Subject: Running gear for our stand-on mini loader

Dear design office,

We build small loaders for town parks departments, which buy them by tender on four-year contracts. We need a four-wheel skid steer chassis to carry our own loader body. We expect to take 300 a year.

The chassis carries 1,100 kg: the body, a full bucket and the driver. When the bucket overloads, the rear wheels lift and everything stands on the front two. It must turn on the spot, fully laden, on dry concrete, and reach at least 5.5 km/h.

Depot gates and trailers limit it to 1,200 mm wide and 1,350 mm long, and our hoist to 350 kg. We build on a floor of at least 900 x 700 mm, its top no more than 230 mm above the ground; we add our own fixings. Kerbs call for 125 mm of ground clearance.

Our pump gives each side 29 L/min at 180 bar. Our drive hoses meet you at the rear edge on G3/8 threads, the case drains on 8L unions. A further 6L line on each side carries up to 180 bar and goes dead when the park lever is set or the engine stops. There is no electric supply.

Parked laden on a 20 % slope with the engine off, it must hold all day, and may roll 150 mm at most before it holds.

The machines live outdoors, work in mud and are hosed down. The tenders ask that bearings, seals and hoses be standard sizes, and that nothing need regular tensioning or setting.

The tender price is fixed, so we aim at 7,000 euros a chassis. We know you as a general metalworking shop. You can't grind hardened cam profiles, and any tooling must pay back at our volume.

Regards,
Purchasing, loader division

## Design

**1. What four tyres have to carry and turn**

I allow 260 kg for the chassis, so the laden machine weighs 1,360 kg.

- Tipping: (10,800 + 2,551) / 2 = 6,675 N on each front wheel.
- Turning on the spot: each tyre carries 3,338 N and drags at friction 0.8, so 2,670 N. With the wheels 328.5 mm fore and aft of the centre and 471.5 mm out, 1,526 N of that lies along the tyre. At a radius of 275 mm that is 420 N m a wheel.
- Parking on 20 %: 2,618 N x 0.275 m = 720 N m, or 180 N m a wheel.

The wheelbase is 657 mm. The length limit would allow 800 mm, but turning would then take 475 N m. The short wheelbase spares tyres and oil pressure.

**2. A motor in each wheel, two in series**

One motor a side with chains to both wheels saves two motors, but chains need tensioning, which the brief rules out. So each wheel sits directly on the shaft of an orbital hydraulic motor.

In parallel, a slipping wheel would take all its side's oil. In series both motors must turn, and they share the 180 bar. A set of 449 cm³ a turn gives:

- Speed: 0.93 x 29,000 / 449 = 60 rpm, or 6.2 km/h on 550 mm tyres.
- Torque: 0.85 x 449 x 180 / (20π) = 1,090 N m when one motor takes all the pressure, and 545 N m when they share. The turn needs 420.

**3. Between kerb and deck**

The floor passes under the motors, its top 73 mm below the axles and 202 mm above ground. Under it lie 56 mm side rails, which leave 140 mm of clearance. A 500 mm tyre would leave 115 mm and fail.

The floor is 6 mm S355 on four 10 mm cross ribs. Each further millimetre would add about 6 kg (0.796 x 1.010 x 0.001 x 7,850), so ribs do the stiffening.

**4. Keeping the wheel's moment out of the welds**

Each motor is centred in an ear of a 20 mm side plate and held by four M12 bolts. In a laden turn the ground pushes each tyre sideways with 2,190 N, one way and then the other. At the ear's root, 196 mm up, that is 429 N m each way on 147 x 20² / 6 = 9,800 mm³: a range of 88 MPa. I allow a fillet weld 60 MPa.

So the motor's flange also stands on two feet, steel blocks welded under the floor against the ribs. A picked shim fills each gap, and an M12 screw from below draws the flange down. How much of the 88 MPa they leave in the welds must be worked out before release.

**5. The motor that is also an axle**

- **Bearings.** Two standard 32011 taper bearings have their load centres about 54 mm apart. Tipping while skidding puts (6,675 x 180.5 + 5,340 x 275) / 54 = 49.5 kN on the outer one, against a static rating of 116 kN.
- **Shaft.** The same case bends the 16MnCr5 shaft by 1,926 N m at the keyway's inner end: about 256 MPa, against a core yield of at least 440.
- **Gear set.** Rotor, ring and rollers seal at 0.015 mm and need form grinding after hardening. They are bought as a matched set.
- **Valve.** A separate spool floats in the housing, turned by two dogs, so shaft deflection doesn't load it.
- **Cardan shaft.** It passes on the rotor's turning without its 3 mm orbit. Its splines have 14 stub teeth, one of them left out so that the motor goes together only in time.
- **Housing.** Milled from solid it would start as a 42 kg steel block (147 x 151 x 241.5 mm). At 1,200 a year and a fixed price, a sand casting in ductile iron should pay for its pattern. One housing fits all four corners.

A valve block on each motor holds two relief cartridges set to 180 bar. One bought dual relief valve a side holds the series pair to 190 bar.

**6. A lock that needs no engine**

Motors leak, so trapped oil can't hold a slope all day. A multi-disc brake in each motor would add a plate stack to four housings. Instead a spring pushes an 18 mm hardened plunger into a slot of the wheel disc, 109 mm below the axle, and the customer's park line draws it back.

- Force: 180 / 0.109 = 1.65 kN with four holding, 6.6 kN if one holds alone; 10 kN if a motor drives against it at peak.
- Bending at 10 kN: a lever of 10 mm on 569 mm³ gives 176 MPa, against a yield of at least 500 for hardened 420 steel.
- Fifteen slots limit the roll to one pitch, π x 550 / 15 = 115 mm. Ten would allow 173 mm.

**7. Hoses under the floor**

The motor ports face down through the floor. Hoses run between the rails and through trimmed holes in the ribs to a rear bracket. The lowest hose lies 15 mm above the rails' lower edge.

**How it is made**

- Floor, side plates, ribs, bracket and wheel discs: laser-cut S355. Motor seats are cut small, then milled after welding, so weld distortion doesn't reach the axles.
- Housings: cast round one core, turned, milled, jig drilled and honed.
- Shafts, spools and plates that oil or rollers rub on: 16MnCr5, case hardened and ground. Cardan shaft: hobbed, then case hardened.
- Spigot flanges and end covers: turned C45. Valve blocks: milled C45, zinc plated.
- Hubs: turned 42CrMo4 with a broached keyway.
- Rim halves: spun from 3 mm sheet, which needs little tooling.
- Bought: gear sets, bearings, seals, relief valves, hoses, tyres, fasteners.

**Order of assembly and service**

1. Tab the ribs into the side plates, add floor, bracket and foot blocks, and weld. Mill the seats, drill, tap and paint.
2. Build each motor: shaft, bearings, shim and spigot flange from the front; spool, distributor plate, cardan shaft, gear set, spacer, wear plate and cover from the rear. Add the valve block.
3. Push the motor outward into its ear and bolt it. Gauge the feet, shim them and tighten their screws.
4. Fit brake cylinders, then hoses from below.
5. Fit hub and wheel; fill, bleed, and check that each wheel locks when the park line is vented.

To remove a motor, take off wheel, hub and the hose and drain fittings, undo its screws, draw it 90 mm inward and lift it. The 186 mm between opposite covers allows that, but the loader body must leave room above.

**Check against the brief**

- 300 a year: met in the choice of processes; each corner piece runs at 1,200 or more.
- 1,100 kg and tipping: static strength met in the sections worked above. Floor and ribs aren't worked yet: for that we need the places of your fixings. Endurance of welds, wheel discs, output shafts and cardan teeth: to be tested, over the hours that you expect in a four-year contract. The loader can tip on the move too, and with a chassis of 300 kg that puts (1,100 + 300) / 2 = 700 kg on a tyre. One rated 600 kg at 10 km/h would be 100 kg short, so the tyre is a 10 ply one rated 700 kg at 4 bar and that speed, perhaps at a higher price. It has nothing in hand: a chassis over 300 kg must be lightened or get a stronger tyre.
- Turning laden: met, 420 of 545 N m.
- Speed: 6.2 km/h worked with 7 % leakage; to be tested.
- Width 1,065 mm of 1,200, length 1,207 mm of 1,350: met.
- Mass: to be tested. The finished pieces may come nearer 300 kg than my 260, still under 350; wheel loads would rise by about 3 %.
- Floor 1,010 x 796 mm, top at 202 mm: the plate's size and height met, but a clear 900 x 700 mm missed, as the motors stand on it and rise 215 mm above it. Between front and rear motors 510 mm is free. Can your loader body be built round them?
- Clearance 140 mm on unloaded tyres, 125 asked: they may sink 15 mm at most under load, which is to be measured.
- Oil supply and rear connections (G3/8, 8L and 6L), no electric part: met.
- Slope: 115 mm of roll at most with the lock as drawn; hold and roll to be tested with the changed lock named below.
- Mud and hosing: dust seals and wipers are fitted; to be tested. The hoses are open from below; the test must show whether they need a cover.
- Standard bearings, seals and hoses, no regular setting: met. The gear set is a special purchase.
- 7,000 euros, and payback of the casting pattern: not costed; both need quotes before release. Four alike corners, one housing casting, laser-cut frame parts and a simple plunger lock serve it.

Two points of the lock stay open. The plunger is a parking lock, not a service brake: if the engine stops or its line bursts on the move it will snatch. That can throw the driver off, so a safe stop is missed. The lock must be changed to keep the plunger out of the slots until the wheel almost stands. We have to work out what holds it back, even with a burst line, and still lets it in on a slope within the 150 - 115 = 35 mm of roll that the slots leave. And the hole for the plunger's cylinder leaves only 10.75 mm of rail below it; whether that bears the lock's 10 kN has still to be calculated.

The model that follows doesn't have the changed lock yet. We won't release the chassis until that lock is worked out and has passed its test. We also need your answers about the floor, fixings and running hours before then.

design.py (build123d, millimetres) builds the pieces and their assembly, and ends with product, the parts list, where each made piece names the folder of its shop programs. Its other words: bodies: what moves as one, the first standing still; joins: how the copies of a body hold; joints: a tree, each at 0 in the pose drawn; flexible: thin and springy; stops: copies that meet at the end of a range; couples: gears, screws, belts and cables; rolls: how it runs on the floor; springs: their two ends; cables: drawn only; order: each copy with the way it comes from, and how far; show: about six seconds of the product at work; set: formed after fitting; along: threaded on before the wire is fixed; carries: the load of its use; yearly: how many are made in a year; spec: the ratings, loads, sizes and flows of such a product; drives: what moves each axis; tools: tool points with their payload. Part 1 of 3:

FILE: design.py
"""Four-wheel skid steer chassis: a welded floor frame on four orbital wheel motors."""
import math

from build123d import *


# Chassis. The front is toward -y. A name that ends in _X is a distance from the centre plane.
WHEELBASE, TYRE_D, GROUND_CLEARANCE = 657, 550, 140
AXLE_Y, AXLE_Z = WHEELBASE / 2, TYRE_D / 2
FLOOR_W, FLOOR_FRONT, FLOOR_REAR, FLOOR_T, FLOOR_DROP = 796, 490, 520, 6, 73  # its top lies FLOOR_DROP under the axles
SIDE_T, FRAME_T, FRAME_PLAY = 20, 10, 0.3  # side plates; ribs; play a side at tabs and notches
RAIL_TOP, RAIL_BOTTOM = -FLOOR_DROP - FLOOR_T, GROUND_CLEARANCE - AXLE_Z  # from the axles
RAIL_H, RAIL_L, RAIL_CUT = RAIL_TOP - RAIL_BOTTOM, 850, 20
EAR_ROOT = SIDE_T / 2  # radius where a motor's ear rises from the rail
RIB_OFFSET, TAB_H = 60, 20  # a rib each side of an axle
FIXTURE_HOLE, FIXTURE_Y = 16, 200  # the side plates are pinned down by these and the brakes' holes for welding and boring
BRACKET_Y, BRACKET_L, BRACKET_T, FLOOR_HOLE = 500, 680, 8, 32
GRAMS, CARRIED = 260000, 10800
TIPPING_LOAD = round((CARRIED + 9.81 * GRAMS / 1000) / 2)  # N on each front wheel as the rear ones lift

# Motor sections, from the inner end outward
COVER_X, BARREL_D, SEAM = 93, 136, 1.5
COVER_L, WEAR_L = 31, 15
GEAR_D, GEAR_L, DISTRIBUTOR_L, HOUSING_L = 128, 55, 8, 179  # gear ring and distributor plate lie in the housing's skirt
SKIRT_GAP, SKIRT_PLAY = 0.5, 0.1  # the cover screws clamp the sections, not the skirt
SKIRT_L = GEAR_L + DISTRIBUTOR_L - SKIRT_GAP
WEAR_X = COVER_X + COVER_L
GEAR_X = WEAR_X + WEAR_L
DISTRIBUTOR_X = GEAR_X + GEAR_L
HOUSING_X = DISTRIBUTOR_X + DISTRIBUTOR_L
MOUNT_X = HOUSING_X + HOUSING_L
EDGE = 0.5  # broken edges and lead-ins
TIE_R, TIE_HOLE, TIE_SINK_D, TIE_SINK, TIE_L = 51, 10.5, 28, 13, 120  # seven M10 cover screws, class 12.9 at 70 N m: 245 kN
TIE_WASHER_T, TIE_THREAD, TIE_DRILL = 2, 28, 33
SLEEVE_D, SLEEVE_WALL, SLEEVE_L, SLEEVE_SLIT = 13, 1.2, 28, 2  # ISO 13337 pins round two of the screws: 3,300 N m in shear
SLEEVE_SEAT, COVER_SEAT = 8, 6.5  # their depth in housing and end cover
SECTION_RING, CORD, GROOVE_W, GROOVE_DEPTH = 118, 2, 2.7, 1.5  # O-rings 118 x 2
FILL_SINK_D, FILL_SINK, FILL_HOLE = 22, 5, 8  # filling plug

# Threads: major diameter, pitch, tap drill
M6, M8, M10, M12, M12_FINE = (6, 1, 5), (8, 1.25, 6.8), (10, 1.5, 8.5), (12, 1.75, 10.2), (12, 1.5, 10.5)
M10_FINE, M14, M20, M30, M33 = (10, 1, 9), (14, 1.5, 12.5), (20, 1.5, 18.5), (30, 2, 28), (33, 2, 31)
G14, G38, G12 = (13.157, 1.337, 11.8), (16.662, 1.337, 15.25), (20.955, 1.814, 19)  # ISO 228 pipe threads
POINT, JIG_POINT = 140, 118  # of the machines' drills, and of those in a jig

# Roller gear set. Its lobes are form ground after hardening, so it comes from a gear set maker with ring and rollers matched
ROLLERS, ROLLER_D, ROLLER_R, ORBIT, RING_BORE = 7, 24, 44, 3, 78
LOBES, LOBE_ARCS, RUNNING = ROLLERS - 1, 16, 0.03
ROTOR_PLAY, ROLLER_PLAY = 0.005, 0.02  # they leave 0.015 at the lobes
CHAMBERS = [90 + k * 360 / ROLLERS for k in range(ROLLERS)]  # angles of the chambers, their passages and the screws
ROLLER_ANGLES, SLEEVES = [a + 180 / ROLLERS for a in CHAMBERS], CHAMBERS[2::3]
DISPLACEMENT = ROLLERS ** 2 * 4 * ORBIT * (ROLLER_R - ROLLER_D / 2) * math.sin(math.pi / ROLLERS) * GEAR_L / 1000  # 449 cm3 a turn
SUPPLY_BAR, LINE_RELIEF_BAR, SIDE_FLOW = 180, 190, 29  # L/min; the two motors of a side run in series
PEAK_TORQUE = round(0.85 * DISPLACEMENT * SUPPLY_BAR / (20 * math.pi), -1)
WHEEL_RPM = 0.93 * SIDE_FLOW * 1000 / DISPLACEMENT  # 60 rpm, 6.2 km/h; 2 L/min leak past spool and lobes

# Cardan shaft and splines. One tooth is left out and each socket has one blind gap, so the motor goes together only in time
TEETH, MODULE, SHIFT, PRESSURE_ANGLE, TOOTH_ROOT = 14, 2.5, 0.9, 25, 0.5
BACKLASH, CROWN_R = 0.4, 240  # the flanks are crowned along the shaft; its tilt takes up half of the backlash
CARDAN_L, CARDAN_WAIST, SPLINE_L, SPLINE_TIP, SPLINE_CROWN, SPLINE_RUNOUT = 136, 29, 24, 40, 0.4, 5
SOCKET_MAJOR, SOCKET_MINOR, MASTER_W, MASTER_FLOOR = 41, 35.5, 8, 16.8
SPACER_D, SPACER_BORE, SPACER_L = SOCKET_MINOR - 0.6, 22, 22
CARDAN_X = GEAR_X + SPACER_L + 1
CARDAN_TILT = math.degrees(math.asin(ORBIT / (CARDAN_L - SPLINE_L)))

# Taper roller bearings 32011, face to face: C 81 kN, C0 116 kN; 24 kN in a skid turn, 49 kN skidding as the loader tips
BEARING_BORE, BEARING_OD, BEARING_T, CUP_W, BEARING_CORNER = 55, 90, 23, 17.5, 1.5
BEARING_ROLLERS, BEARING_ROLLER_D, BEARING_PITCH_D, BEARING_ANGLE = 24, 8.2, 73, 15.2
CONE_FIT, SHIM_BORE, SHIM_T = 0.02, 80, 1  # seats m5; the shim is picked for 0 to 0.03 of preload, and its bore clears the cage
INNER_CUP_Z, OUTER_CUP_Z = 69, 163  # their backs; a name that ends in _Z is a distance from the floor of the housing's skirt

# Valve spool. It floats in its bore, turned by two dogs, and carries no wheel load
SPOOL_D, SPOOL_END_Z, END_PLAY, CLEAR_BORE = 60, 62, 0.3, 41.5
DOG_W, DOG_L, DOG_PLAY = 10, 5, 0.15
VALVE_GROOVES_Z, VALVE_GROOVE_W, VALVE_GROOVE_D = (49, 17), 12, 52  # of port A and port B
TIMING_Z, TIMING = sum(VALVE_GROOVES_Z) / 2, 90 / LOBES  # the flutes lead the lobes by a quarter of their pitch, and lag 1.5 degrees at rated torque
FLUTE_BALL, FLUTE_DEPTH, FLUTE_LAP = 10, 2.8, 2  # a land is as wide as a timing hole, so no oil is trapped; flutes end FLUTE_LAP past the holes' plane
FLUTES = [(360 / (2 * LOBES) * k, VALVE_GROOVES_Z[k % 2]) for k in range(2 * LOBES)]

# Housing
FLANGE_W, FLANGE_H, FLANGE_L, FLANGE_CORNER, DRAFT = 147, 144, 80, 12, 1
FLANGE_Z = HOUSING_L - FLANGE_L
PAD_W, PAD_TOP, PAD_FILLET = 108, 79, 3
BOLT_SQUARE, BOLT_HOLE, BOLT_L = 120, 13, FLANGE_L + SIDE_T  # four M12, with thread locker
PORT_PITCH, PORT_Z = 52, HOUSING_L - FLANGE_L / 2
PORT_THREAD, PORT_DRILL, PORT_NECK, PORT_DEPTH = 24, 28, 15, 33  # G1/2 ports
PRESS = 0.04  # of check valves, sleeves and wheel bolts
SHOULDER_BORE, SHOULDER_Z, RECESS_D, RECESS_Z = 78, INNER_CUP_Z - 3, 132, 169  # the inner cup's shoulder, and the seat of the spigot flange
FLANGE_RING = 100  # O-ring 100 x 2
STEP_D, STEP_Z = FLANGE_RING + 2 * CORD, RECESS_Z - GROOVE_DEPTH
PASSAGE_R, PASSAGE_D, PASSAGE_L, TIMING_D, SLANT = 37.5, 8, 46, 7, 40  # to the chambers
GALLERY_R, GALLERY_D, GALLERY_END_Z, FEED_D = 53, 8.8, 135, 7.5  # from the spool's grooves to the valve block
CHECK_D, CHECK_L, GALLERY_PILOT, LEAK_GROOVE_W = 9, 12, 13, 4
HOSE_PORT_Y, HOSE_SPOT_D, HOSE_NECK = -66, 26, 10  # G3/8 in the underside, one into each groove of the spool
PIPE_THREAD, PIPE_DRILL = 15, 18
DRAIN_Z, DRAIN_SPOT_D, DRAIN_THREAD, DRAIN_DRILL, DRAIN_NECK = 87, 23, 14, 16.5, 6  # G1/4 case drain in the barrel's underside
DRAIN_NECK_Z = INNER_CUP_Z + CUP_W + DRAIN_NECK / 2  # it opens between the bearings, just past the inner cup

# Motor's feet. The flange is screwed down to a block on each rib, which takes the wheel's moment off the side plate's ear and its welds
FOOT, FOOT_L, FOOT_Z, FOOT_HOLE = 30, 32, 124, 13.5  # square bar, one sawn end against the rib
FOOT_X, FOOT_OFFSET = HOUSING_X + FOOT_Z, RIB_OFFSET - (FRAME_T + FOOT_L) / 2
FOOT_SCREW_L, FOOT_THREAD, FOOT_DRILL = 55, 22, 26  # M12, class 10.9 at 110 N m, with thread locker
FOOT_SHIM, FOOT_SHIM_SLOT, FOOT_SHIM_LEAD, FOOT_SHIM_T = 50, 13, 1, FLOOR_DROP - FLANGE_H / 2  # picked to fill the gap once the motor bolts are tight; its seats are bare of paint

# Spigot flange
SPIGOT_Z = OUTER_CUP_Z + SHIM_T
SPIGOT_D, SPIGOT_TUBE, SPIGOT_T, SPIGOT_L = 131, RECESS_Z - SPIGOT_Z, 9.8, 27
PILOT_D, PILOT_PLAY, PILOT_SEAT = 82.55, 0.05, 82.65  # SAE A pilot
SPIGOT_SCREW_R, SPIGOT_SCREWS = 59, [30 + 60 * k for k in range(6)]
SPIGOT_HOLE, SPIGOT_SINK_D, SPIGOT_SINK, SPIGOT_SCREW_L, SPIGOT_THREAD, SPIGOT_DRILL = 6.6, 11, 6.3, 20, 19, 22
SEAL_D, SEAL_OD, SEAL_L, SEAL_SEAT, LIP_BORE, DUST_L = 45, 55, 7, 19, 46, 4
LIP_GRIP, JACKET_GRIP = 0.4, 0.15  # a side; the jacket's is the press allowance of DIN 3760

# Output shaft but for its tip
TAIL_Z, TAIL_D, SEAT_D = SPOOL_END_Z + END_PLAY, 54, BEARING_BORE + CONE_FIT
COLLAR_Z, COLLAR_END_Z, COLLAR_D, COLLAR_ROOT = INNER_CUP_Z + BEARING_T, OUTER_CUP_Z - BEARING_T, 64, 1
LAND_Z, LAND_ROOT, TAPER_Z, RELIEF_Z, THREAD_Z, TIP_Z, TAPER, RELIEF_D = 164, 3, 196, 235, 239, 267, 1 / 10, 30
SOCKET_Z, SOCKET_END_Z, CHIP_ROOM_D, CHIP_ROOM_W = 68, 97, 44, 5
LEAK_BORE, LEAK_D, LEAK_Z = 25, 4, 117
KEY_W, KEY_H, KEY_L, KEY_Z, KEY_FLOOR, KEYWAY_TOP, KEY_ROOT = 12, 8, 28, 215, 16.8, 25.2, 0.5  # DIN 6885 A 12 x 8 x 28
PIN_HOLE, PIN_Z, PIN_FOOT, PIN_GRIP, PIN_OPEN = 6.3, 259.5, 20.7, 41.7, 60
PIN_D, PIN_L, PIN_LEAD, PIN_EYE_W, PIN_EYE_H = 5.8, 56, 4, 11.5, 12.6  # split pin ISO 1234 6.3 x 56

# Hub and wheel
HUB_X, HUB_L, HUB_D, HUB_PILOT = HOUSING_X + TAPER_Z, 43, 78, 80
HUB_FLANGE_D, HUB_FLANGE_T, HUB_FACE, HUB_FILLET = 144, 12, 38, 3
WHEEL_BOLT_R, WHEEL_BOLTS = 114.3 / 2, [90 + 72 * k for k in range(5)]
WHEEL_BOLT_L, KNURL_D, WHEEL_BOLT_HEAD, WHEEL_BOLT_HEAD_H = 34, 14, 20, 4  # pressed in from behind
WHEEL_NUT_AF, WHEEL_NUT_L, CONE_D, CONE_ANGLE, WHEEL_BOLT_HOLE = 19, 15, 19, 60, 14.5  # cone nuts at 110 N m
WASHER_D, WASHER_BORE, WASHER_T = 72, 34, 4
NUT_AF, NUT_L, CASTLE_D, CASTLE_L, CASTLE_SLOT = 50, 20, 46, 7, 7  # DIN 937 M33 x 2, at 500 N m
DISC_D, DISC_T, DISC_HOLE = 270, 8, 80.5  # it backs the inner half out past the airtight seam
RIM_T, RIM_BEND, RIM_HOLE = 3, 4, 148
BEAD_D, RIM_W, LIP_D, LIP_L = 304, 102, 346, 10  # 12 x 4.00 rim; its well lets the tyre over the inner lip
SEAT_L, SEAT_TAPER, HUMP_RAMP = 15, 5, 20  # each bead seat from its flange to the foot of its safety hump
WELL_R, STEP_R, WELL_L = 117, 133, 33
CLAMP_R, CLAMPS, CLAMP_HOLE, CLAMP_L = 85, [a + 36 for a in WHEEL_BOLTS], 9, 25  # five M8 hold halves and disc together
VALVE_HOLE, VALVE_ANGLE, VALVE_Z = 11.3, 18, 15  # for a TR412 valve
TYRE_X, TREAD_W, TYRE_W, TYRE_WALL, BEAD_W = 471.5, 110, 111, 7, 14  # the tyres clear the side plates by 15
LUGS, LUG_W, LUG_L, LUG_SHOULDER, LUG_H, LUG_SIDE, LUG_EDGE = 24, 49, 71, 34, 7, 23, 1.5
KERB_RIB_R, KERB_RIB_W, KERB_RIB_H = 259, 22, 3  # round the outer wall, under the lugs
DISC_X = HUB_X + HUB_FACE  # the hub's face
RIM_X = DISC_X + DISC_T  # the two halves lie back to back on the disc
OUTER_DEPTH = TYRE_X + RIM_W / 2 + RIM_T - (RIM_X + 2 * RIM_T)
INNER_DEPTH = RIM_X - (TYRE_X - RIM_W / 2 - RIM_T)
WHEEL_TURN = 6

# Parking brake. Under each axle a spring pushes a plunger into a slot of the wheel disc, and oil draws it back; it is drawn released
BRAKE_R, BRAKE_SLOTS, BRAKE_SLOT_L, BRAKE_SLOT_W = 109, 15, 28, 20
BRAKE_STROKE, BRAKE_CLEAR = 10, 3  # released, the plunger's tip stands so far off the disc
PLUNGER_D, PISTON_D, PISTON_L, PLUNGER_PLAY, PLUNGER_ROOT = 18, 28, 34, 0.04, 1
BRAKE_SPRING_D, BRAKE_WIRE, BRAKE_COILS, BRAKE_SPRING_FREE, BRAKE_SPRING_L, BRAKE_SPRING_ROOM = 20, 2.8, 7, 48, 30, 21  # it lies in the hollow piston
PLUNGER_RING, PISTON_RING, SLIDING_GROOVE = 14.5, 24.5, 1.65  # O-rings 14.5 x 2 and 24.5 x 2, 90 Shore; their grooves' depth under the bores
RING_LANDS = {PLUNGER_D: 36, PISTON_D: -5}  # the grooves' middles, from the piston's face
CYLINDER_AF, CYLINDER_L, CYLINDER_HOLE, CYLINDER_NUT_AF, CYLINDER_NUT_L = 36, 79, 30.5, 41, 8  # its nut is tightened to 250 N m, with thread locker
NOSE_D, NOSE_L, NOSE_THREAD, WIPER_OD, WIPER_L = 27, 51, (15, 33), 24, 3  # outward from the cylinder's shoulder
PISTON_STOP, RELEASE_PORT, OIL_ROOM_D, OIL_ROOM_END, RING_LEAD = 27, 19, 20, 11, 1.5  # inward from it; two ports M10 x 1 to ISO 9974
CAP_T, CAP_PLAY, CAP_VENT = 3, 0.4, 3
CLIP_T, CLIP_B, CLIP_LUG, CLIP_HOLE, CLIP_GAP, CLIP_GROOVE, CLIP_SLOT, CLIP_LEAD = 1.2, 2.9, 4.8, 2, 5.4, 29.4, 1.3, 2  # DIN 472 28 x 1.2
PISTON_X = MOUNT_X - PISTON_STOP - BRAKE_STROKE  # its face
CAP_X, PLUNGER_L = PISTON_X - PISTON_L - CAP_T, DISC_X - BRAKE_CLEAR - PISTON_X
CLIP_SEAT = MOUNT_X - CAP_X + CLIP_T

# Valve block: x across the motor, y up from the port face, z along the axle from the bolts
BLOCK_W, BLOCK_H, BLOCK_L, BLOCK_AXIS, BLOCK_EDGE = PAD_W, 54, FLANGE_L, 26, 1
BANJO_BORE, BANJO_AF, BANJO_HEAD, BANJO_THREAD = 21.3, 30, 6, 21  # 75 N m: 18 kN each, against 12 kN of oil
BANJO_PILOT, BANJO_WAIST, BANJO_HOLE, BANJO_CROSS, PORT_RING = 3.5, 17, 11, 7, 24  # a pilot at each end of its bore centres the block; O-rings 24 x 2
PLUG_SINK_D, PLUG_SINK, PLUG_THREAD = 33, 2.5, 22.5  # a plug's tip stays out of the banjo bolt's bore
CAVITY_THREAD, CAVITY_TAP, CAVITY_DRILL, CAVITY_NOSE_D, CAVITY_NOSE_L, CAVITY_INLET = 10, 12.5, 19, 14, 27, 10
CAVITY_SEAL_D, CAVITY_SEAL_L, CARTRIDGE_CORD = 21.8, 2.4, 2.2  # seal housing of ISO 6149-1 M20 x 1.5
INLET_L, GAUGE_DRILL = (BLOCK_L - CAVITY_INLET) / 2, (BLOCK_W - PORT_PITCH) / 2 - PLUG_SINK  # they end in the bolts' bores
CROSSING_D, CROSSING_AIM = 5, 11
CARTRIDGE_AF, CARTRIDGE_HEX, ADJUSTER_D, ADJUSTER_L = 24, 4, 11, 30
BONDED = (21.54, 28.58, 2.49)  # bonded seal G1/2: bore, outside, thickness
PLUG_RINGS = {G14: (13.3, 18, 1.5), G12: (18.5, 23.9, 1.5)}  # DIN 7603 A on the case; profile ring DIN 3869 on the pressure ports
PLUGS = {G14: (12, 18, 3, 6), G12: (14, 27, 5, 10), M10_FINE: (8, 14, 4, 5)}  # DIN 908, ISO 1179-2 form E and ISO 9974-4: length, collar, its height, socket
PLUG_NECK_L, PLUG_GROOVE = 2.5, 1.2  # they hold the profile ring

# Hoses to SAE 100R17, 210 bar: the inside of a bend is R65 at least on DN10 and R50 on DN6. All lie under the floor, behind ribs, rails and bracket
HOSE_D, DRAIN_HOSE_D, HOSE_BEND, DRAIN_BEND = 16, 12, 80, 60
HOSE_LEVEL, HOSE_CROSSING, HOSE_BOW, HOSE_DIP_L = -101, 11, 40, 120  # from the axles; over and under it where two cross; slack of the long runs
ELBOW_REACH, ELBOW_HEX, DRAIN_REACH, DRAIN_HEX, STUD_L = 50, 22, 36, 24, 12  # the hexagons reach down through the floor to a spanner
HOSE_LEAD = RIB_OFFSET + 12  # from an axle to where a hose, straight until it is through the rib, may bend
PORT_A_X, PORT_B_X, DRAIN_X = (HOUSING_X + z for z in (*VALVE_GROOVES_Z, DRAIN_Z))
RELIEF_W, RELIEF_H, RELIEF_L, RELIEF_PITCH, RELIEF_SCREWS, RELIEF_SCREW_L, RELIEF_WINDOW = 120, 32, 40, 45, 102, 20, 30  # the line relief valves
RETURN_X = PORT_A_X - 2 * HOSE_BEND
FEED_X, RELIEF_X, TANK_X = RETURN_X - RELIEF_PITCH, RETURN_X - RELIEF_PITCH / 2, 168
TANK_Y, BULKHEAD_L = AXLE_Y + HOSE_LEAD + DRAIN_BEND, 30  # the drain unions' elbows
RIB_HOLE, TRIM_WALL, TRIM_LIP = 28, 2.5, 2  # a hose's swivel nut passes before the trim goes in
WINDOW_X, PORTS_APART = (PORT_A_X + PORT_B_X) / 2, PORT_A_X - PORT_B_X
HOSE_RUNS, WINDOW_RIBS = {FEED_X: (2, 3), RETURN_X: (2, 3), DRAIN_X: (1, 2, 3)}, (1, 2)  # the ribs passed at each x, counted from the front
RELEASE_HOSE_D, RELEASE_BORE, RELEASE_BEND, RELEASE_REACH, RELEASE_HOLE = 8, 4, 45, 30, 18  # the brakes' line: microbore hose DN4, 315 bar, R40 inside a bend at least
RELEASE_X, PARK_X = MOUNT_X - RELEASE_PORT, 280  # its run through the ribs, at the plungers' level, and its elbow on the bracket
RELEASE_PORTS = {1: (-1, 1), 2: (1, -1), 3: (1, 1)}  # for each rib that it passes: the end of the machine, and the way that the port looks along y

ON_BASE = (Align.CENTER, Align.CENTER, Align.MIN)
UP, DOWN = (0, 0, 1), (0, 0, -1)


def polar(r, angle):
    return r * math.cos(math.radians(angle)), r * math.sin(math.radians(angle))


def half_section(*points):
    """A sketch to revolve about z, through points (radius, z)."""
    with BuildSketch(Plane.XZ) as sketch:
        with BuildLine():
            Polyline(*points, close=True)
        make_face()
    return sketch.sketch


def round_bar(d, start, end, mode=Mode.ADD):
    with Locations((0, 0, start)):
        Cylinder(d / 2, end - start, align=ON_BASE, mode=mode)


def bore(d, start, end):
    round_bar(d, start, end, Mode.SUBTRACT)


def drill(at, along, d, depth, point=POINT):
    """A hole whose full diameter is depth deep; a point of 180 leaves it flat."""
    with Locations(Plane(at, z_dir=along)):
        Cylinder(d / 2, depth, align=ON_BASE, mode=Mode.SUBTRACT)
        if point < 180:
            with Locations((0, 0, depth)):
                Cone(d / 2, 0, d / 2 / math.tan(math.radians(point / 2)), align=ON_BASE, mode=Mode.SUBTRACT)


def tap(at, along, thread, length, depth, point=POINT):
    drill(at, along, thread[2], depth, point)
    drill(at, along, thread[0], length, 180)


def ring_groove(plane, ring):
    """The face groove of an O-ring of that bore, sunk along the plane's normal."""
    with BuildSketch(plane) as groove:
        Circle((ring + CORD + GROOVE_W) / 2)
        Circle((ring + CORD - GROOVE_W) / 2, mode=Mode.SUBTRACT)
    extrude(groove.sketch, amount=GROOVE_DEPTH, dir=plane.z_dir, mode=Mode.SUBTRACT)


def rims(part, d, *levels):
    """The circular edges of diameter d about the z axis, at those levels."""
    return [e for e in part.edges().filter_by(GeomType.CIRCLE) if abs(e.radius - d / 2) < 1e-3
            and any((e.arc_center - Vector(0, 0, z)).length < 1e-3 for z in levels)]


def corners(sketch, *points):
    return [v for v in sketch.vertices() if any(math.dist((v.X, v.Y), p) < 1e-3 for p in points)]


def hexagon(across_flats, start, height):
    with BuildSketch(Plane.XY.offset(start)) as sketch:
        RegularPolygon(across_flats / 2, 6, major_radius=False)
    return extrude(sketch.sketch, amount=height, dir=UP, mode=Mode.PRIVATE)


def turned_hexagon(across_flats, start, height):
    """A hexagon whose upper corners are turned off at 30 degrees."""
    r, top = across_flats / 2, start + height
    outline = half_section((0, start), (1.2 * r, start), (1.2 * r, top - 0.25 * r * math.tan(math.radians(30))), (0.95 * r, top), (0, top))
    return hexagon(across_flats, start, height) & revolve(outline, Axis.Z, mode=Mode.PRIVATE)


# ---------------------------------------------------------------- frame

SIGNS = (-1, 1)
RIBS_Y = [end * AXLE_Y + side * RIB_OFFSET for end in SIGNS for side in SIGNS]
RAIL_MIDDLE = (RAIL_TOP + RAIL_BOTTOM) / 2
BOLTS = [(x * BOLT_SQUARE / 2, y * BOLT_SQUARE / 2) for x in SIGNS for y in SIGNS]


def make_floor_plate():
    with BuildPart() as floor:
        with BuildSketch():
            with Locations((0, (FLOOR_REAR - FLOOR_FRONT) / 2)):
                RectangleRounded(FLOOR_W, FLOOR_FRONT + FLOOR_REAR, 2)
            with GridLocations(FLOOR_W, WHEELBASE, 2, 2):  # notches for the side plates' ears
                Rectangle(FLOOR_W - 2 * MOUNT_X + 2 * FRAME_PLAY, FLANGE_W + 2 * (EAR_ROOT + FRAME_PLAY), mode=Mode.SUBTRACT)
            with GridLocations(2 * WINDOW_X, WHEELBASE, 2, 2):  # for the hose elbows
                SlotCenterToCenter(PORTS_APART, FLOOR_HOLE, mode=Mode.SUBTRACT)
            with GridLocations(2 * DRAIN_X, WHEELBASE, 2, 2):  # for the case drains
                Circle(FLOOR_HOLE / 2, mode=Mode.SUBTRACT)
            with GridLocations(2 * FOOT_X, WHEELBASE, 2, 2), GridLocations(0, 2 * FOOT_OFFSET, 1, 2):  # for the motors' foot screws
                Circle(FOOT_HOLE / 2, mode=Mode.SUBTRACT)
        extrude(amount=FLOOR_T)
    return floor.part


def make_side_plate(seat=PILOT_SEAT, drilled=True):
    """A rail under the floor with an ear for each motor."""
    with BuildPart() as plate:
        with BuildSketch() as outline:
            with Locations((0, RAIL_MIDDLE)):
                Rectangle(RAIL_L, RAIL_H)
            chamfer(outline.vertices().group_by(Axis.Y)[0], RAIL_CUT)
            with Locations((-AXLE_Y, RAIL_TOP), (AXLE_Y, RAIL_TOP)):
                Rectangle(FLANGE_W, FLANGE_H / 2 - RAIL_TOP, align=(Align.CENTER, Align.MIN))
            fillet(outline.vertices().group_by(Axis.Y)[-1], FLANGE_CORNER)
            fillet(corners(outline, *[(end * AXLE_Y + side * FLANGE_W / 2, RAIL_TOP) for end in SIGNS for side in SIGNS]), EAR_ROOT)
            with Locations((-AXLE_Y, 0), (AXLE_Y, 0)):
                Circle(seat / 2, mode=Mode.SUBTRACT)
                if drilled:
                    with Locations(*BOLTS):
                        Circle(M12[0] / 2, mode=Mode.SUBTRACT)
                with Locations((0, -BRAKE_R)):
                    Circle(CYLINDER_HOLE / 2, mode=Mode.SUBTRACT)
            with Locations(*[(y, RAIL_BOTTOM) for y in RIBS_Y]):
                Rectangle(FRAME_T + 2 * FRAME_PLAY, 2 * (TAB_H + FRAME_PLAY), mode=Mode.SUBTRACT)
            with Locations(*[(end * FIXTURE_Y, RAIL_MIDDLE) for end in SIGNS]):
                Circle(FIXTURE_HOLE / 2, mode=Mode.SUBTRACT)
        extrude(amount=SIDE_T)
    return plate.part


def make_cross_rib():
    with BuildPart() as rib:
        with BuildSketch():
            Rectangle(2 * MOUNT_X, RAIL_H)
            with Locations((0, (TAB_H - RAIL_H) / 2)):
                Rectangle(2 * (MOUNT_X + SIDE_T), TAB_H)
            with Locations((0, HOSE_LEVEL - RAIL_MIDDLE)):
                with Locations(*[(side * x, 0) for side in SIGNS for x in HOSE_RUNS]):
                    Circle(RIB_HOLE / 2, mode=Mode.SUBTRACT)
                with GridLocations(2 * WINDOW_X, 0, 2, 1):
                    SlotCenterToCenter(PORTS_APART, RIB_HOLE, mode=Mode.SUBTRACT)
            with Locations((0, -BRAKE_R - RAIL_MIDDLE)), GridLocations(2 * RELEASE_X, 0, 2, 1):
                Circle(RELEASE_HOLE / 2, mode=Mode.SUBTRACT)
        extrude(amount=FRAME_T)
    return rib.part


def make_foot_block():
    """Welded into the corner of floor and rib, under the motor's flange."""
    with BuildPart() as block:
        Box(FOOT, FOOT_L, FOOT, align=ON_BASE)
        bore(FOOT_HOLE, 0, FOOT)
    return block.part


def make_hose_bracket():
    """Guards the hoses from behind, and carries what the loader's valve and tank connect to."""
    with BuildPart() as bracket:
        with BuildSketch() as outline:
            with Locations((0, RAIL_MIDDLE - HOSE_LEVEL)):
                Rectangle(BRACKET_L, RAIL_H)
            fillet(outline.vertices().group_by(Axis.Y)[0], FLANGE_CORNER)
            with GridLocations(2 * TANK_X, 0, 2, 1):
                Circle((M14[0] + 1) / 2, mode=Mode.SUBTRACT)
            with Locations((0, -BRAKE_R - HOSE_LEVEL)), GridLocations(2 * PARK_X, 0, 2, 1):
                Circle((M12_FINE[0] + 1) / 2, mode=Mode.SUBTRACT)
            with GridLocations(2 * RELIEF_X, 0, 2, 1):
                SlotCenterToCenter(RELIEF_PITCH, RELIEF_WINDOW, mode=Mode.SUBTRACT)
                with GridLocations(RELIEF_SCREWS, 0, 2, 1):
                    Circle((M8[0] + 1) / 2, mode=Mode.SUBTRACT)
        extrude(amount=BRACKET_T)
    return bracket.part


# ---------------------------------------------------------------- motor: z runs outward along the axle, y is up

def flange_outline(pad_top=PAD_TOP):
    lean = math.tan(math.radians(DRAFT))
    x, y, pad = FLANGE_W / 2 - lean * FLANGE_H / 2, FLANGE_H / 2, PAD_W / 2
    right = [(x, -y), (FLANGE_W / 2, 0), (x, y), (pad + lean * (PAD_TOP - y), y), (pad - lean * (pad_top - PAD_TOP), pad_top)]
    with BuildSketch() as outline:
        Polygon(*right, *[(-a, b) for a, b in reversed(right)], align=None)
        fillet(corners(outline, *[(i * x, j * y) for i in SIGNS for j in SIGNS]), FLANGE_CORNER)
        fillet(corners(outline, right[3], (-right[3][0], y)), PAD_FILLET)
    return outline.sketch


def timing_hole(angle):
    """Drilled through the skirt, from the spool bore out to a passage: at, along, d, depth."""
    sin, cos, start = math.sin(math.radians(SLANT)), math.cos(math.radians(SLANT)), SPOOL_D / 2 - TIMING_D
    return (*polar(start, angle), TIMING_Z - TIMING_D * cos / sin), (*polar(sin, angle), cos), TIMING_D, (PASSAGE_R - start) / sin


def feed_hole(angle, z):
    """Drilled from a bush in a hose port, across the spool bore to a gallery: at, along, d, depth."""
    mouth, end = Vector(0, HOSE_PORT_Y + PIPE_THREAD, z), Vector(*polar(GALLERY_R, angle), z)
    return tuple(mouth), tuple((end - mouth).normalized()), FEED_D, (end - mouth).length


GALLERIES = [90 + side * 180 / ROLLERS for side in SIGNS]
JIG_HOLES = [((*polar(GALLERY_R, a), GALLERY_PILOT), UP, GALLERY_D, GALLERY_END_Z - GALLERY_PILOT) for a in GALLERIES]
JIG_HOLES += [feed_hole(a, z) for a, z in zip(GALLERIES, VALVE_GROOVES_Z)] + [timing_hole(a) for a in CHAMBERS]
HOSE_NECK_L, DRAIN_NECK_L = 1 - HOSE_PORT_Y - SPOOL_D / 2, 1 - HOSE_PORT_Y - BEARING_OD / 2


def make_motor_housing():
    with BuildPart() as housing:
        round_bar(BARREL_D, -SKIRT_L, FLANGE_Z)
        chamfer(rims(housing, BARREL_D, -SKIRT_L), SEAM)
        extrude(Pos(0, 0, FLANGE_Z) * flange_outline(), amount=FLANGE_L, dir=UP)
        # spool bore, bearing bore and the seats of the spigot flange
        bore(GEAR_D, -SKIRT_L, 0)
        bore(SPOOL_D, 0, SHOULDER_Z)
        bore(SHOULDER_BORE, SHOULDER_Z, INNER_CUP_Z)
        bore(BEARING_OD, INNER_CUP_Z, STEP_Z)
        bore(STEP_D, STEP_Z, RECESS_Z)
        bore(RECESS_D, RECESS_Z, HOUSING_L)
        mouths = [(GEAR_D, -SKIRT_L), (SPOOL_D, 0), (SPOOL_D, SHOULDER_Z), (BEARING_OD, STEP_Z), (RECESS_D, HOUSING_L)]
        chamfer([edge for d, z in mouths for edge in rims(housing, d, z)], EDGE)
        for x, y in BOLTS:
            drill((x, y, HOUSING_L), DOWN, BOLT_HOLE, FLANGE_L, 180)
        for angle in SPIGOT_SCREWS:
            tap((*polar(SPIGOT_SCREW_R, angle), RECESS_Z), DOWN, M6, SPIGOT_THREAD, SPIGOT_DRILL)
        for angle in CHAMBERS:
            tap((*polar(TIE_R, angle), 0), UP, M10, TIE_THREAD, TIE_DRILL)
            drill((*polar(PASSAGE_R, angle), 0), UP, PASSAGE_D, PASSAGE_L)
        for angle in SLEEVES:
            drill((*polar(TIE_R, angle), 0), UP, SLEEVE_D, SLEEVE_SEAT, 180)
        # each port of the pad opens into a gallery, which ends in a check valve and joins one groove of the spool
        for side in SIGNS:
            tap((side * PORT_PITCH / 2, PAD_TOP, PORT_Z), (0, -1, 0), G12, PORT_THREAD, PORT_DRILL)
            drill((side * PORT_PITCH / 2, PAD_TOP, PORT_Z), (0, -1, 0), PORT_NECK, PORT_DEPTH)
        for angle in GALLERIES:
            drill((*polar(GALLERY_R, angle), 0), UP, GALLERY_D, GALLERY_PILOT + 1)
            drill((*polar(GALLERY_R, angle), 0), UP, CHECK_D, CHECK_L, 180)
        # hose ports and case drain
        for z in VALVE_GROOVES_Z:
            drill((0, HOSE_PORT_Y, z), (0, -1, 0), HOSE_SPOT_D, BARREL_D / 2 + HOSE_PORT_Y + 1, 180)
            tap((0, HOSE_PORT_Y, z), (0, 1, 0), G38, PIPE_THREAD, PIPE_DRILL)
            drill((0, HOSE_PORT_Y, z), (0, 1, 0), HOSE_NECK, HOSE_NECK_L)
        drill((0, HOSE_PORT_Y, DRAIN_Z), (0, -1, 0), DRAIN_SPOT_D, BARREL_D / 2 + HOSE_PORT_Y + 1, 180)
        tap((0, HOSE_PORT_Y, DRAIN_Z), (0, 1, 0), G14, DRAIN_THREAD, DRAIN_DRILL, 180)
        drill((0, HOSE_PORT_Y, DRAIN_NECK_Z), (0, 1, 0), DRAIN_NECK, DRAIN_NECK_L)
        for side in SIGNS:  # for the foot screws
            tap((side * FOOT_OFFSET, -FLANGE_H / 2, FOOT_Z), (0, 1, 0), M12, FOOT_THREAD, FOOT_DRILL)
        with BuildSketch(Plane.YZ), Locations((-FLANGE_H / 2, FLANGE_Z)):  # lead-in for the foot shims
            RegularPolygon(FOOT_SHIM_LEAD, 4)
        extrude(amount=FLANGE_W, both=True, mode=Mode.SUBTRACT)
        for hole in JIG_HOLES:
            drill(*hole, JIG_POINT)
    return housing.part


def make_spigot_flange():
    """Clamps the bearings, carries both seals, and centres the motor in the side plate."""
    face, tube = SPIGOT_TUBE + SPIGOT_T, BEARING_OD - RUNNING
    with BuildPart() as spigot:
        round_bar(tube, 0, SPIGOT_TUBE)
        round_bar(SPIGOT_D, SPIGOT_TUBE, face)
        round_bar(PILOT_D - PILOT_PLAY, face, SPIGOT_L)
        bore(SHOULDER_BORE, 0, SPIGOT_TUBE)
        bore(SEAL_OD, SPIGOT_TUBE, SEAL_SEAT)
        bore(LIP_BORE, SEAL_SEAT, SPIGOT_L)
        bore(SEAL_OD, SPIGOT_L - DUST_L, SPIGOT_L)
        chamfer(rims(spigot, tube, 0) + rims(spigot, PILOT_D - PILOT_PLAY, SPIGOT_L) + rims(spigot, SEAL_OD, SPIGOT_TUBE, SPIGOT_L), EDGE)
        with Locations(*[(*polar(SPIGOT_SCREW_R, a), face) for a in SPIGOT_SCREWS]):
            CounterBoreHole(SPIGOT_HOLE / 2, SPIGOT_SINK_D / 2, SPIGOT_SINK, SPIGOT_T)
    return spigot.part


def tooth_half_angle(r, backlash):
    """Half the angle of an involute spline tooth at radius r, in degrees."""
    pressure, pitch_r = math.radians(PRESSURE_ANGLE), MODULE * TEETH / 2
    thickness = MODULE * (math.pi / 2 + 2 * SHIFT * math.tan(pressure)) - backlash
    roll = math.acos(min(1, pitch_r * math.cos(pressure) / r))
    return math.degrees(thickness / (2 * pitch_r) + math.tan(pressure) - pressure - math.tan(roll) + roll)


def spline_socket(turn=0):
    """Corners of the broached inner spline, whose blind gap lies at that turn."""
    radii = [SOCKET_MINOR / 2 - 0.1, *[SOCKET_MAJOR / 2 - step for step in (2.1, 1.4, 0.7, 0)]]
    tooth = [(r, -tooth_half_angle(r, 0)) for r in radii] + [(r, tooth_half_angle(r, 0)) for r in reversed(radii)]
    return [polar(r, turn + k * 360 / TEETH + a) for k in range(1, TEETH) for r, a in tooth]


def taper_d(z):
    return SEAL_D - TAPER * (z - TAPER_Z)


def flute_end(groove_z):
    return TIMING_Z - math.copysign(FLUTE_LAP, groove_z - TIMING_Z)


def make_valve_spool():
    """Two grooves, each with six flutes that sweep past the timing holes."""
    d, flute_r = SPOOL_D - RUNNING, SPOOL_D / 2 + FLUTE_BALL / 2 - FLUTE_DEPTH
    with BuildPart() as spool:
        round_bar(d, END_PLAY, SPOOL_END_Z)
        chamfer(spool.edges().filter_by(GeomType.CIRCLE), EDGE)
        round_bar(TAIL_D, SPOOL_END_Z, SPOOL_END_Z + DOG_L)
        with BuildSketch(Plane.XZ):
            with Locations((0, SPOOL_END_Z + DOG_L)), GridLocations(SPOOL_D + DOG_W, 0, 2, 1):
                RectangleRounded(SPOOL_D, 2 * DOG_L, EDGE)
        extrude(amount=SPOOL_D, both=True, mode=Mode.SUBTRACT)
        bore(CLEAR_BORE, 0, SPOOL_END_Z + DOG_L)
        chamfer(rims(spool, CLEAR_BORE, END_PLAY), EDGE)
        for z in VALVE_GROOVES_Z:
            with BuildSketch(Plane.XZ):
                with Locations((VALVE_GROOVE_D / 2, z)):
                    Rectangle(SPOOL_D, VALVE_GROOVE_W, align=(Align.MIN, Align.CENTER))
            revolve(axis=Axis.Z, mode=Mode.SUBTRACT)
        for angle, z in FLUTES:
            with BuildSketch(Plane(polar(flute_r, angle), x_dir=polar(1, angle), z_dir=polar(1, angle - 90))):
                with Locations((0, (z + flute_end(z)) / 2)):
                    SlotCenterToCenter(abs(z - flute_end(z)), FLUTE_BALL, rotation=90)
                split(bisect_by=Plane.YZ)
            revolve(axis=Axis(polar(flute_r, angle), UP), mode=Mode.SUBTRACT)
    return spool.part


def make_output_shaft():
    """The wheel's axle; a slot in its tail turns the valve spool."""
    with BuildPart() as shaft:
        round_bar(TAIL_D, TAIL_Z, INNER_CUP_Z)
        round_bar(SEAT_D, INNER_CUP_Z, LAND_Z)
        round_bar(COLLAR_D, COLLAR_Z, COLLAR_END_Z)
        revolve(half_section((0, LAND_Z), (SEAL_D / 2, LAND_Z), (SEAL_D / 2, TAPER_Z), (taper_d(RELIEF_Z) / 2, RELIEF_Z), (0, RELIEF_Z)), Axis.Z)
        round_bar(RELIEF_D, RELIEF_Z, THREAD_Z)
        round_bar(M33[0], THREAD_Z, TIP_Z)
        chamfer(rims(shaft, TAIL_D, TAIL_Z) + rims(shaft, SEAT_D, INNER_CUP_Z, LAND_Z), EDGE)
        chamfer(rims(shaft, M33[0], TIP_Z), 3 * EDGE)
        fillet(rims(shaft, SEAT_D, COLLAR_Z, COLLAR_END_Z), COLLAR_ROOT)
        fillet(rims(shaft, SEAL_D, LAND_Z), LAND_ROOT)
        bore(CLEAR_BORE, TAIL_Z, SOCKET_Z)
        bore(SOCKET_MINOR, SOCKET_Z, SOCKET_END_Z)
        bore(CHIP_ROOM_D, SOCKET_END_Z - CHIP_ROOM_W, SOCKET_END_Z)
        chamfer(rims(shaft, SOCKET_MINOR, SOCKET_Z), EDGE)
        with BuildSketch(Plane.XY.offset(SOCKET_Z)):
            Polygon(*spline_socket(-TIMING), align=None)
        extrude(amount=SOCKET_END_Z - SOCKET_Z - 1, mode=Mode.SUBTRACT)
        with BuildSketch(Plane.XZ):
            with Locations((0, TAIL_Z)):
                RectangleRounded(DOG_W + DOG_PLAY, 2 * (DOG_L + END_PLAY), EDGE)
        extrude(amount=COLLAR_D, both=True, mode=Mode.SUBTRACT)
        drill((0, 0, SOCKET_END_Z), UP, LEAK_BORE, LEAK_Z + LEAK_D - SOCKET_END_Z)  # leak oil runs through the spline to the bearings and the drain
        drill((0, COLLAR_D / 2, LEAK_Z), (0, -1, 0), LEAK_D, COLLAR_D / 2)
        with BuildSketch(Plane.XZ.offset(-KEY_FLOOR)):
            with Locations((0, KEY_Z)):
                SlotOverall(KEY_L, KEY_W, rotation=90)
        extrude(amount=-KEY_H, mode=Mode.SUBTRACT)
        fillet(shaft.edges(Select.LAST).group_by(Axis.Y)[0], KEY_ROOT)
        drill((0, M33[0] / 2, PIN_Z), (0, -1, 0), PIN_HOLE, M33[0], 180)
    return shaft.part


def cardan_outline():
    """Radius and z along the blank: a barrel at each end, and the waist."""
    tip, crown = SPLINE_TIP / 2, SPLINE_CROWN
    end = [(tip - 2, 0), (tip - crown, 1.5), (tip, SPLINE_L / 2), (tip - crown, SPLINE_L), (CARDAN_WAIST / 2, SPLINE_L + SPLINE_RUNOUT)]
    return end + [(r, CARDAN_L - z) for r, z in reversed(end)]


def tooth_gap(z):
    """The gap between two teeth at z: narrowest in the middle of a spline, so that the teeth rock on their crowns as the shaft wobbles."""
    root = MODULE * (TEETH / 2 + SHIFT - 1.25)
    radii, half = (root, SOCKET_MINOR / 2 + 0.5, SPLINE_TIP / 2 + 0.5), 180 / TEETH
    backlash = BACKLASH + (min(z, CARDAN_L - z) - SPLINE_L / 2) ** 2 / CROWN_R
    flanks = [[polar(r, half + side * (half - tooth_half_angle(r, backlash))) for r in radii] for side in SIGNS]
    feet = [flank[0] for flank in flanks]
    with BuildSketch(Plane.XY.offset(z)) as gap:
        with BuildLine():
            ThreePointArc(feet[0], polar(root, half), feet[1])
            for flank in flanks:
                ThreePointArc(*flank)
            Polyline(flanks[0][-1], polar(SPLINE_TIP, half), flanks[1][-1])
        make_face()
        fillet(corners(gap, *feet), TOOTH_ROOT)
    return gap.sketch


def make_cardan_shaft():
    levels = (-SPLINE_RUNOUT, SPLINE_L / 2, SPLINE_L + SPLINE_RUNOUT)
    gaps = [loft([tooth_gap(z) for z in end]) for end in (levels, [CARDAN_L - z for z in levels])]
    with BuildPart() as cardan:
        revolve(half_section((0, 0), *cardan_outline(), (0, CARDAN_L)), Axis.Z)
        with PolarLocations(0, TEETH):
            add(gaps, mode=Mode.SUBTRACT)
        with Locations((MASTER_FLOOR, 0, 0)):
            Box(SPLINE_TIP, MASTER_W, CARDAN_L, align=(Align.MIN, Align.CENTER, Align.MIN), mode=Mode.SUBTRACT)
    return cardan.part

def make_cardan_spacer():
    """Rides in the rotor and keeps the cardan shaft in both splines."""
    with BuildPart() as spacer:
        round_bar(SPACER_D, 0, SPACER_L)
        chamfer(spacer.edges().filter_by(GeomType.CIRCLE), EDGE)
        bore(SPACER_BORE, 0, SPACER_L)
    return spacer.part


def lobe_point(angle):
    """The rotor's outline: the path of a roller's centre round the rotor, less the roller."""
    t = math.radians(angle)
    centre = complex(*polar(ROLLER_R, angle)) + complex(*polar(ORBIT, ROLLERS * angle))
    normal = ROLLER_R * complex(math.cos(t), math.sin(t)) + ROLLERS * complex(*polar(ORBIT, ROLLERS * angle))
    point = 1j * (centre - normal / abs(normal) * (ROLLER_D / 2 + ROTOR_PLAY))
    return point.real, point.imag


def make_rotor():
    step, length = 360 / LOBES / LOBE_ARCS, GEAR_L - RUNNING
    with BuildPart() as rotor:
        with BuildSketch():
            with BuildLine():
                for k in range(LOBES * LOBE_ARCS):
                    ThreePointArc(*[lobe_point((k + f) * step) for f in (0, 0.5, 1)])
            make_face()
        extrude(amount=length)
        bore(SOCKET_MINOR, 0, length)
        chamfer(rims(rotor, SOCKET_MINOR, 0, length), EDGE)
        with BuildSketch():
            Polygon(*spline_socket(), align=None)
        extrude(amount=length, mode=Mode.SUBTRACT)
    return rotor.part


def tie_holes(length, sleeved):
    """For the cover screws; two are opened for the sleeves, so deep from the outer face."""
    for angle in CHAMBERS:
        drill((*polar(TIE_R, angle), 0), UP, TIE_HOLE, length, 180)
    for angle in SLEEVES:
        drill((*polar(TIE_R, angle), length), DOWN, SLEEVE_D, sleeved, 180)


def make_gear_ring():
    with BuildPart() as ring:
        round_bar(GEAR_D - SKIRT_PLAY, 0, GEAR_L)
        chamfer(ring.edges().filter_by(GeomType.CIRCLE), EDGE)
        bore(RING_BORE, 0, GEAR_L)
        for angle in ROLLER_ANGLES:
            drill((*polar(ROLLER_R, angle), 0), UP, ROLLER_D, GEAR_L, 180)
        tie_holes(GEAR_L, GEAR_L)
        ring_groove(Plane.XY, SECTION_RING)
        ring_groove(Plane((0, 0, GEAR_L), z_dir=DOWN), SECTION_RING)
    return ring.part


LEAK_GROOVES = [*GALLERIES, 270]


def make_distributor_plate():
    """Grooves in its outer face join the check valves and the screw holes to the case."""
    with BuildPart() as plate:
        round_bar(GEAR_D - SKIRT_PLAY, 0, DISTRIBUTOR_L)
        chamfer(plate.edges().filter_by(GeomType.CIRCLE), EDGE)
        bore(CLEAR_BORE, 0, DISTRIBUTOR_L)
        tie_holes(DISTRIBUTOR_L, DISTRIBUTOR_L)
        for angle in CHAMBERS:
            drill((*polar(PASSAGE_R, angle), 0), UP, PASSAGE_D, DISTRIBUTOR_L, 180)
        ring_groove(Plane((0, 0, DISTRIBUTOR_L), z_dir=DOWN), SECTION_RING)
        with BuildSketch(Plane.XY.offset(DISTRIBUTOR_L)):
            Circle(GALLERY_R + LEAK_GROOVE_W / 2)
            Circle(GALLERY_R - LEAK_GROOVE_W / 2, mode=Mode.SUBTRACT)
            for angle in LEAK_GROOVES:
                Rectangle(GALLERY_R, LEAK_GROOVE_W, rotation=angle, align=(Align.MIN, Align.CENTER))
        extrude(amount=-GROOVE_DEPTH, mode=Mode.SUBTRACT)
    return plate.part


def make_wear_plate():
    with BuildPart() as plate:
        round_bar(BARREL_D, 0, WEAR_L)
        chamfer(rims(plate, BARREL_D, 0, WEAR_L), SEAM)
        bore(FILL_HOLE, 0, WEAR_L)
        tie_holes(WEAR_L, WEAR_L)
    return plate.part


def make_end_cover():
    with BuildPart() as cover:
        round_bar(BARREL_D, 0, COVER_L)
        chamfer(rims(cover, BARREL_D, 0, COVER_L), SEAM)
        tie_holes(COVER_L, COVER_SEAT)
        for angle in CHAMBERS:
            drill((*polar(TIE_R, angle), 0), UP, TIE_SINK_D, TIE_SINK, 180)
        bore(FILL_SINK_D, 0, FILL_SINK)
        tap((0, 0, FILL_SINK), UP, G14, PIPE_THREAD, COVER_L)
        ring_groove(Plane((0, 0, COVER_L), z_dir=DOWN), SECTION_RING)
    return cover.part


# ---------------------------------------------------------------- valve block

def crossing(side):
    """From the mouth of one bolt's bore to the outlet of the other side's cartridge: at, along, d, depth."""
    mouth = Vector(side * PORT_PITCH / 2, 1 if side > 0 else BLOCK_H - 1, 0)
    way = Vector(-side * PORT_PITCH / 2, BLOCK_AXIS, CROSSING_AIM - BLOCK_L / 2) - mouth
    return tuple(mouth), tuple(way.normalized()), CROSSING_D, way.length - CROSSING_D


def make_valve_block():
    with BuildPart() as block:
        Box(BLOCK_W, BLOCK_H, BLOCK_L, align=(Align.CENTER, Align.MIN, Align.CENTER))
        chamfer(block.edges(), BLOCK_EDGE)
        for side in SIGNS:
            x = side * PORT_PITCH / 2
            drill((x, 0, 0), (0, 1, 0), BANJO_BORE, BLOCK_H, 180)
            ring_groove(Plane((x, 0, 0), z_dir=(0, 1, 0)), PORT_RING)
            # gauge port in the end face
            drill((side * BLOCK_W / 2, BLOCK_AXIS, 0), (-side, 0, 0), PLUG_SINK_D, PLUG_SINK, 180)
            tap((side * (BLOCK_W / 2 - PLUG_SINK), BLOCK_AXIS, 0), (-side, 0, 0), G12, PLUG_THREAD, GAUGE_DRILL)
            # relief cartridge's cavity in the inner face
            drill((x, BLOCK_AXIS, -BLOCK_L / 2), UP, CAVITY_SEAL_D, CAVITY_SEAL_L, 180)
            tap((x, BLOCK_AXIS, -BLOCK_L / 2), UP, M20, CAVITY_TAP, CAVITY_DRILL)
            drill((x, BLOCK_AXIS, -BLOCK_L / 2), UP, CAVITY_NOSE_D, CAVITY_NOSE_L, 180)
            drill((x, BLOCK_AXIS, -BLOCK_L / 2), UP, CAVITY_INLET, INLET_L)
            drill(*crossing(side), JIG_POINT)
    return block.part


BANJO_GRIP = BLOCK_H + BONDED[2]
BANJO_L = BANJO_GRIP + BANJO_THREAD
BANJO_CROSS_Z = BLOCK_AXIS - BANJO_GRIP
BANJO_WAIST_Z = (BANJO_PILOT - BANJO_GRIP, -BONDED[2] - BANJO_PILOT)


def make_banjo_bolt():
    with BuildPart() as bolt:
        add(turned_hexagon(BANJO_AF, 0, BANJO_HEAD))
        round_bar(G12[0], BANJO_WAIST_Z[1], 0)
        round_bar(BANJO_WAIST, *BANJO_WAIST_Z)  # oil flows round the waist and down the bore
        round_bar(G12[0], -BANJO_L, BANJO_WAIST_Z[0])
        chamfer(rims(bolt, G12[0], -BANJO_L), 3 * EDGE)
        drill((0, 0, -BANJO_L), UP, BANJO_HOLE, BANJO_L + BANJO_CROSS_Z + BANJO_CROSS)
        drill((0, BANJO_WAIST / 2, BANJO_CROSS_Z), (0, -1, 0), BANJO_CROSS, BANJO_WAIST, 180)
    return bolt.part


# ---------------------------------------------------------------- hub and wheel

def make_hub():
    with BuildPart() as hub:
        round_bar(HUB_D, 0, HUB_FACE - HUB_FLANGE_T)
        round_bar(HUB_FLANGE_D, HUB_FACE - HUB_FLANGE_T, HUB_FACE)
        round_bar(HUB_PILOT, HUB_FACE, HUB_L)
        fillet(rims(hub, HUB_D, HUB_FACE - HUB_FLANGE_T), HUB_FILLET)
        Cone(SEAL_D / 2, taper_d(TAPER_Z + HUB_L) / 2, HUB_L, align=ON_BASE, mode=Mode.SUBTRACT)
        chamfer(rims(hub, HUB_D, 0) + rims(hub, HUB_PILOT, HUB_L) + rims(hub, HUB_FLANGE_D, HUB_FACE - HUB_FLANGE_T, HUB_FACE), 2 * EDGE)
        chamfer(rims(hub, SEAL_D, 0), EDGE)
        Box(KEYWAY_TOP, KEY_W, HUB_L, align=(Align.MIN, Align.CENTER, Align.MIN), mode=Mode.SUBTRACT)
        with Locations((0, 0, HUB_FACE)), PolarLocations(WHEEL_BOLT_R, len(WHEEL_BOLTS)):
            Hole(KNURL_D / 2, HUB_FLANGE_T)
    return hub.part


def make_hub_washer():
    with BuildPart() as washer:
        with BuildSketch():
            Circle(WASHER_D / 2)
            Circle(WASHER_BORE / 2, mode=Mode.SUBTRACT)
        extrude(amount=WASHER_T)
    return washer.part


def make_wheel_disc(coned=True):
    bolts = [polar(WHEEL_BOLT_R, a) for a in WHEEL_BOLTS]
    with BuildPart() as disc:
        with BuildSketch():
            Circle(DISC_D / 2)
            Circle(DISC_HOLE / 2, mode=Mode.SUBTRACT)
            with Locations(*bolts):
                Circle(WHEEL_BOLT_HOLE / 2, mode=Mode.SUBTRACT)
            with Locations(*[polar(CLAMP_R, a) for a in CLAMPS]):
                Circle(CLAMP_HOLE / 2, mode=Mode.SUBTRACT)
            with PolarLocations(BRAKE_R, BRAKE_SLOTS):  # for the brake's plunger
                SlotOverall(BRAKE_SLOT_L, BRAKE_SLOT_W, rotation=90, mode=Mode.SUBTRACT)
        extrude(amount=DISC_T)
        if coned:
            with Locations(*[(x, y, DISC_T) for x, y in bolts]):
                CounterSinkHole(WHEEL_BOLT_HOLE / 2, CONE_D / 2, DISC_T, CONE_ANGLE)
    return disc.part


def rim_line(outer):
    """The middle of a rim half's wall as (radius, z), from its centre hole to its lip; the floor of its dish lies on z = 0."""
    half, taper = RIM_T / 2, math.tan(math.radians(SEAT_TAPER))
    flange = (OUTER_DEPTH if outer else INNER_DEPTH) - half
    wall, foot_z, foot_r = flange - INNER_DEPTH, flange - half - SEAT_L, BEAD_D / 2 - half - SEAT_L * taper
    well = [(WELL_R + half, -half), (WELL_R + half, WELL_L - half), (STEP_R + half, WELL_L - half), (STEP_R + half, wall)]
    hump = (foot_r + (foot_z - wall) * math.tan(math.radians(HUMP_RAMP)), wall)
    seat = [(foot_r, foot_z), (foot_r + (flange - foot_z) * taper, flange)]
    lip = [(LIP_D / 2 - half, flange), (LIP_D / 2 - half, flange - half + LIP_L)]
    with BuildLine() as line:
        FilletPolyline((RIM_HOLE / 2, -half), *well * outer, hump, *seat, *lip, radius=RIM_BEND + half)
    return line.wire()


def rim_half(outer):
    line = rim_line(outer)
    with BuildPart() as rim:
        with BuildSketch(Plane.XZ):
            trace(line, RIM_T)
        revolve(axis=Axis.Z)
        with Locations(*[polar(CLAMP_R, a) for a in CLAMPS]):
            Hole(CLAMP_HOLE / 2, RIM_T)
        if outer:
            drill((*polar(WELL_R - 1, VALVE_ANGLE), VALVE_Z), (*polar(1, VALVE_ANGLE), 0), VALVE_HOLE, RIM_T + 2, 180)
    return rim.part


def make_outer_rim():
    return rim_half(True)


def make_inner_rim():
    return rim_half(False)


def make_tyre():
    """Tubeless, with two staggered rows of pointed lugs, and a rib round the outer wall."""
    top, bead, flange, side = TYRE_D / 2, BEAD_D / 2 - EDGE, RIM_W / 2, TREAD_W / 2
    crown, shoulder, lip = top - LUG_H, top - LUG_SIDE, LIP_D / 2 - RIM_BEND - RIM_T
    with BuildPart() as lug:
        revolve(half_section((shoulder, -side), (top - LUG_EDGE, -side), (top, LUG_EDGE - side), (top, side - LUG_EDGE), (top - LUG_EDGE, side), (shoulder, side),
                             (shoulder, side - 6), (crown - 3, side - 18), (crown - 3, 18 - side), (shoulder, 6 - side)), Axis.Z)
        with BuildSketch(Plane.YZ):
            Polygon((0, side - LUG_L), (LUG_W / 2, side - LUG_SHOULDER), (LUG_W / 2, side + 1), (-LUG_W / 2, side + 1), (-LUG_W / 2, side - LUG_SHOULDER), align=None)
        extrude(amount=TYRE_D, mode=Mode.INTERSECT)
    with BuildPart() as tyre:
        with BuildSketch(Plane.XZ):
            with BuildLine():
                Polyline((lip + 8, flange - BEAD_W + 4), (bead - (BEAD_W - RIM_BEND) * math.tan(math.radians(SEAT_TAPER)), flange - BEAD_W), (bead, flange - RIM_BEND))
                RadiusArc((bead, flange - RIM_BEND), (bead + RIM_BEND, flange), RIM_BEND)
                Line((bead + RIM_BEND, flange), (lip + 3, flange))
                ThreePointArc((lip + 3, flange), ((lip + shoulder) / 2, TYRE_W / 2), (shoulder, side - 3))
                TangentArc((crown, side - 18), (shoulder, side - 3), tangent=(0, 1))
                Polyline((crown, side - 18), (crown, 0), (crown - TYRE_WALL, 0), (crown - TYRE_WALL, side - 24))
                TangentArc((crown - TYRE_WALL, side - 24), (shoulder - 8, side - 3 - TYRE_WALL), tangent=(0, 1))
                ThreePointArc((shoulder - 8, side - 3 - TYRE_WALL), ((lip + shoulder) / 2, TYRE_W / 2 - TYRE_WALL), (lip + 8, flange - BEAD_W + 4))
            make_face()
            mirror(about=Plane.XZ)
        revolve(axis=Axis.Z)
        revolve(half_section((KERB_RIB_R - KERB_RIB_W, side - KERB_RIB_H), (KERB_RIB_R - LUG_EDGE, side + KERB_RIB_H), (KERB_RIB_R, side + KERB_RIB_H - LUG_EDGE),
                             (KERB_RIB_R, side - TYRE_WALL - LUG_EDGE)), Axis.Z)
        with PolarLocations(0, LUGS), Locations(Rot(0, 0, 0), Rot(0, 0, 180 / LUGS) * Rot(180, 0, 0)):
            add(lug.part)
    return tyre.part


# ---------------------------------------------------------------- parking brake: z runs outward

def cylinder_bore():
    """Diameter and z, from the open end to the plunger's guide; each O-ring has a lead-in."""
    return [(PISTON_D + 2 * EDGE, -CYLINDER_L), (PISTON_D, RING_LEAD - CYLINDER_L), (PISTON_D, -PISTON_STOP), (OIL_ROOM_D + 2 * EDGE, -PISTON_STOP),
            (OIL_ROOM_D, EDGE - PISTON_STOP), (OIL_ROOM_D, -OIL_ROOM_END), (PLUNGER_D, 2 * RING_LEAD - OIL_ROOM_END)]


def cylinder_nose():
    """Diameter and z, from the tip to the shoulder."""
    lead = (M30[0] - NOSE_D) / 2
    return [(NOSE_D - 2 * EDGE, NOSE_L), (NOSE_D, NOSE_L - EDGE), (NOSE_D, NOSE_THREAD[1]), (M30[0], NOSE_THREAD[1] - lead), (M30[0], 0)]
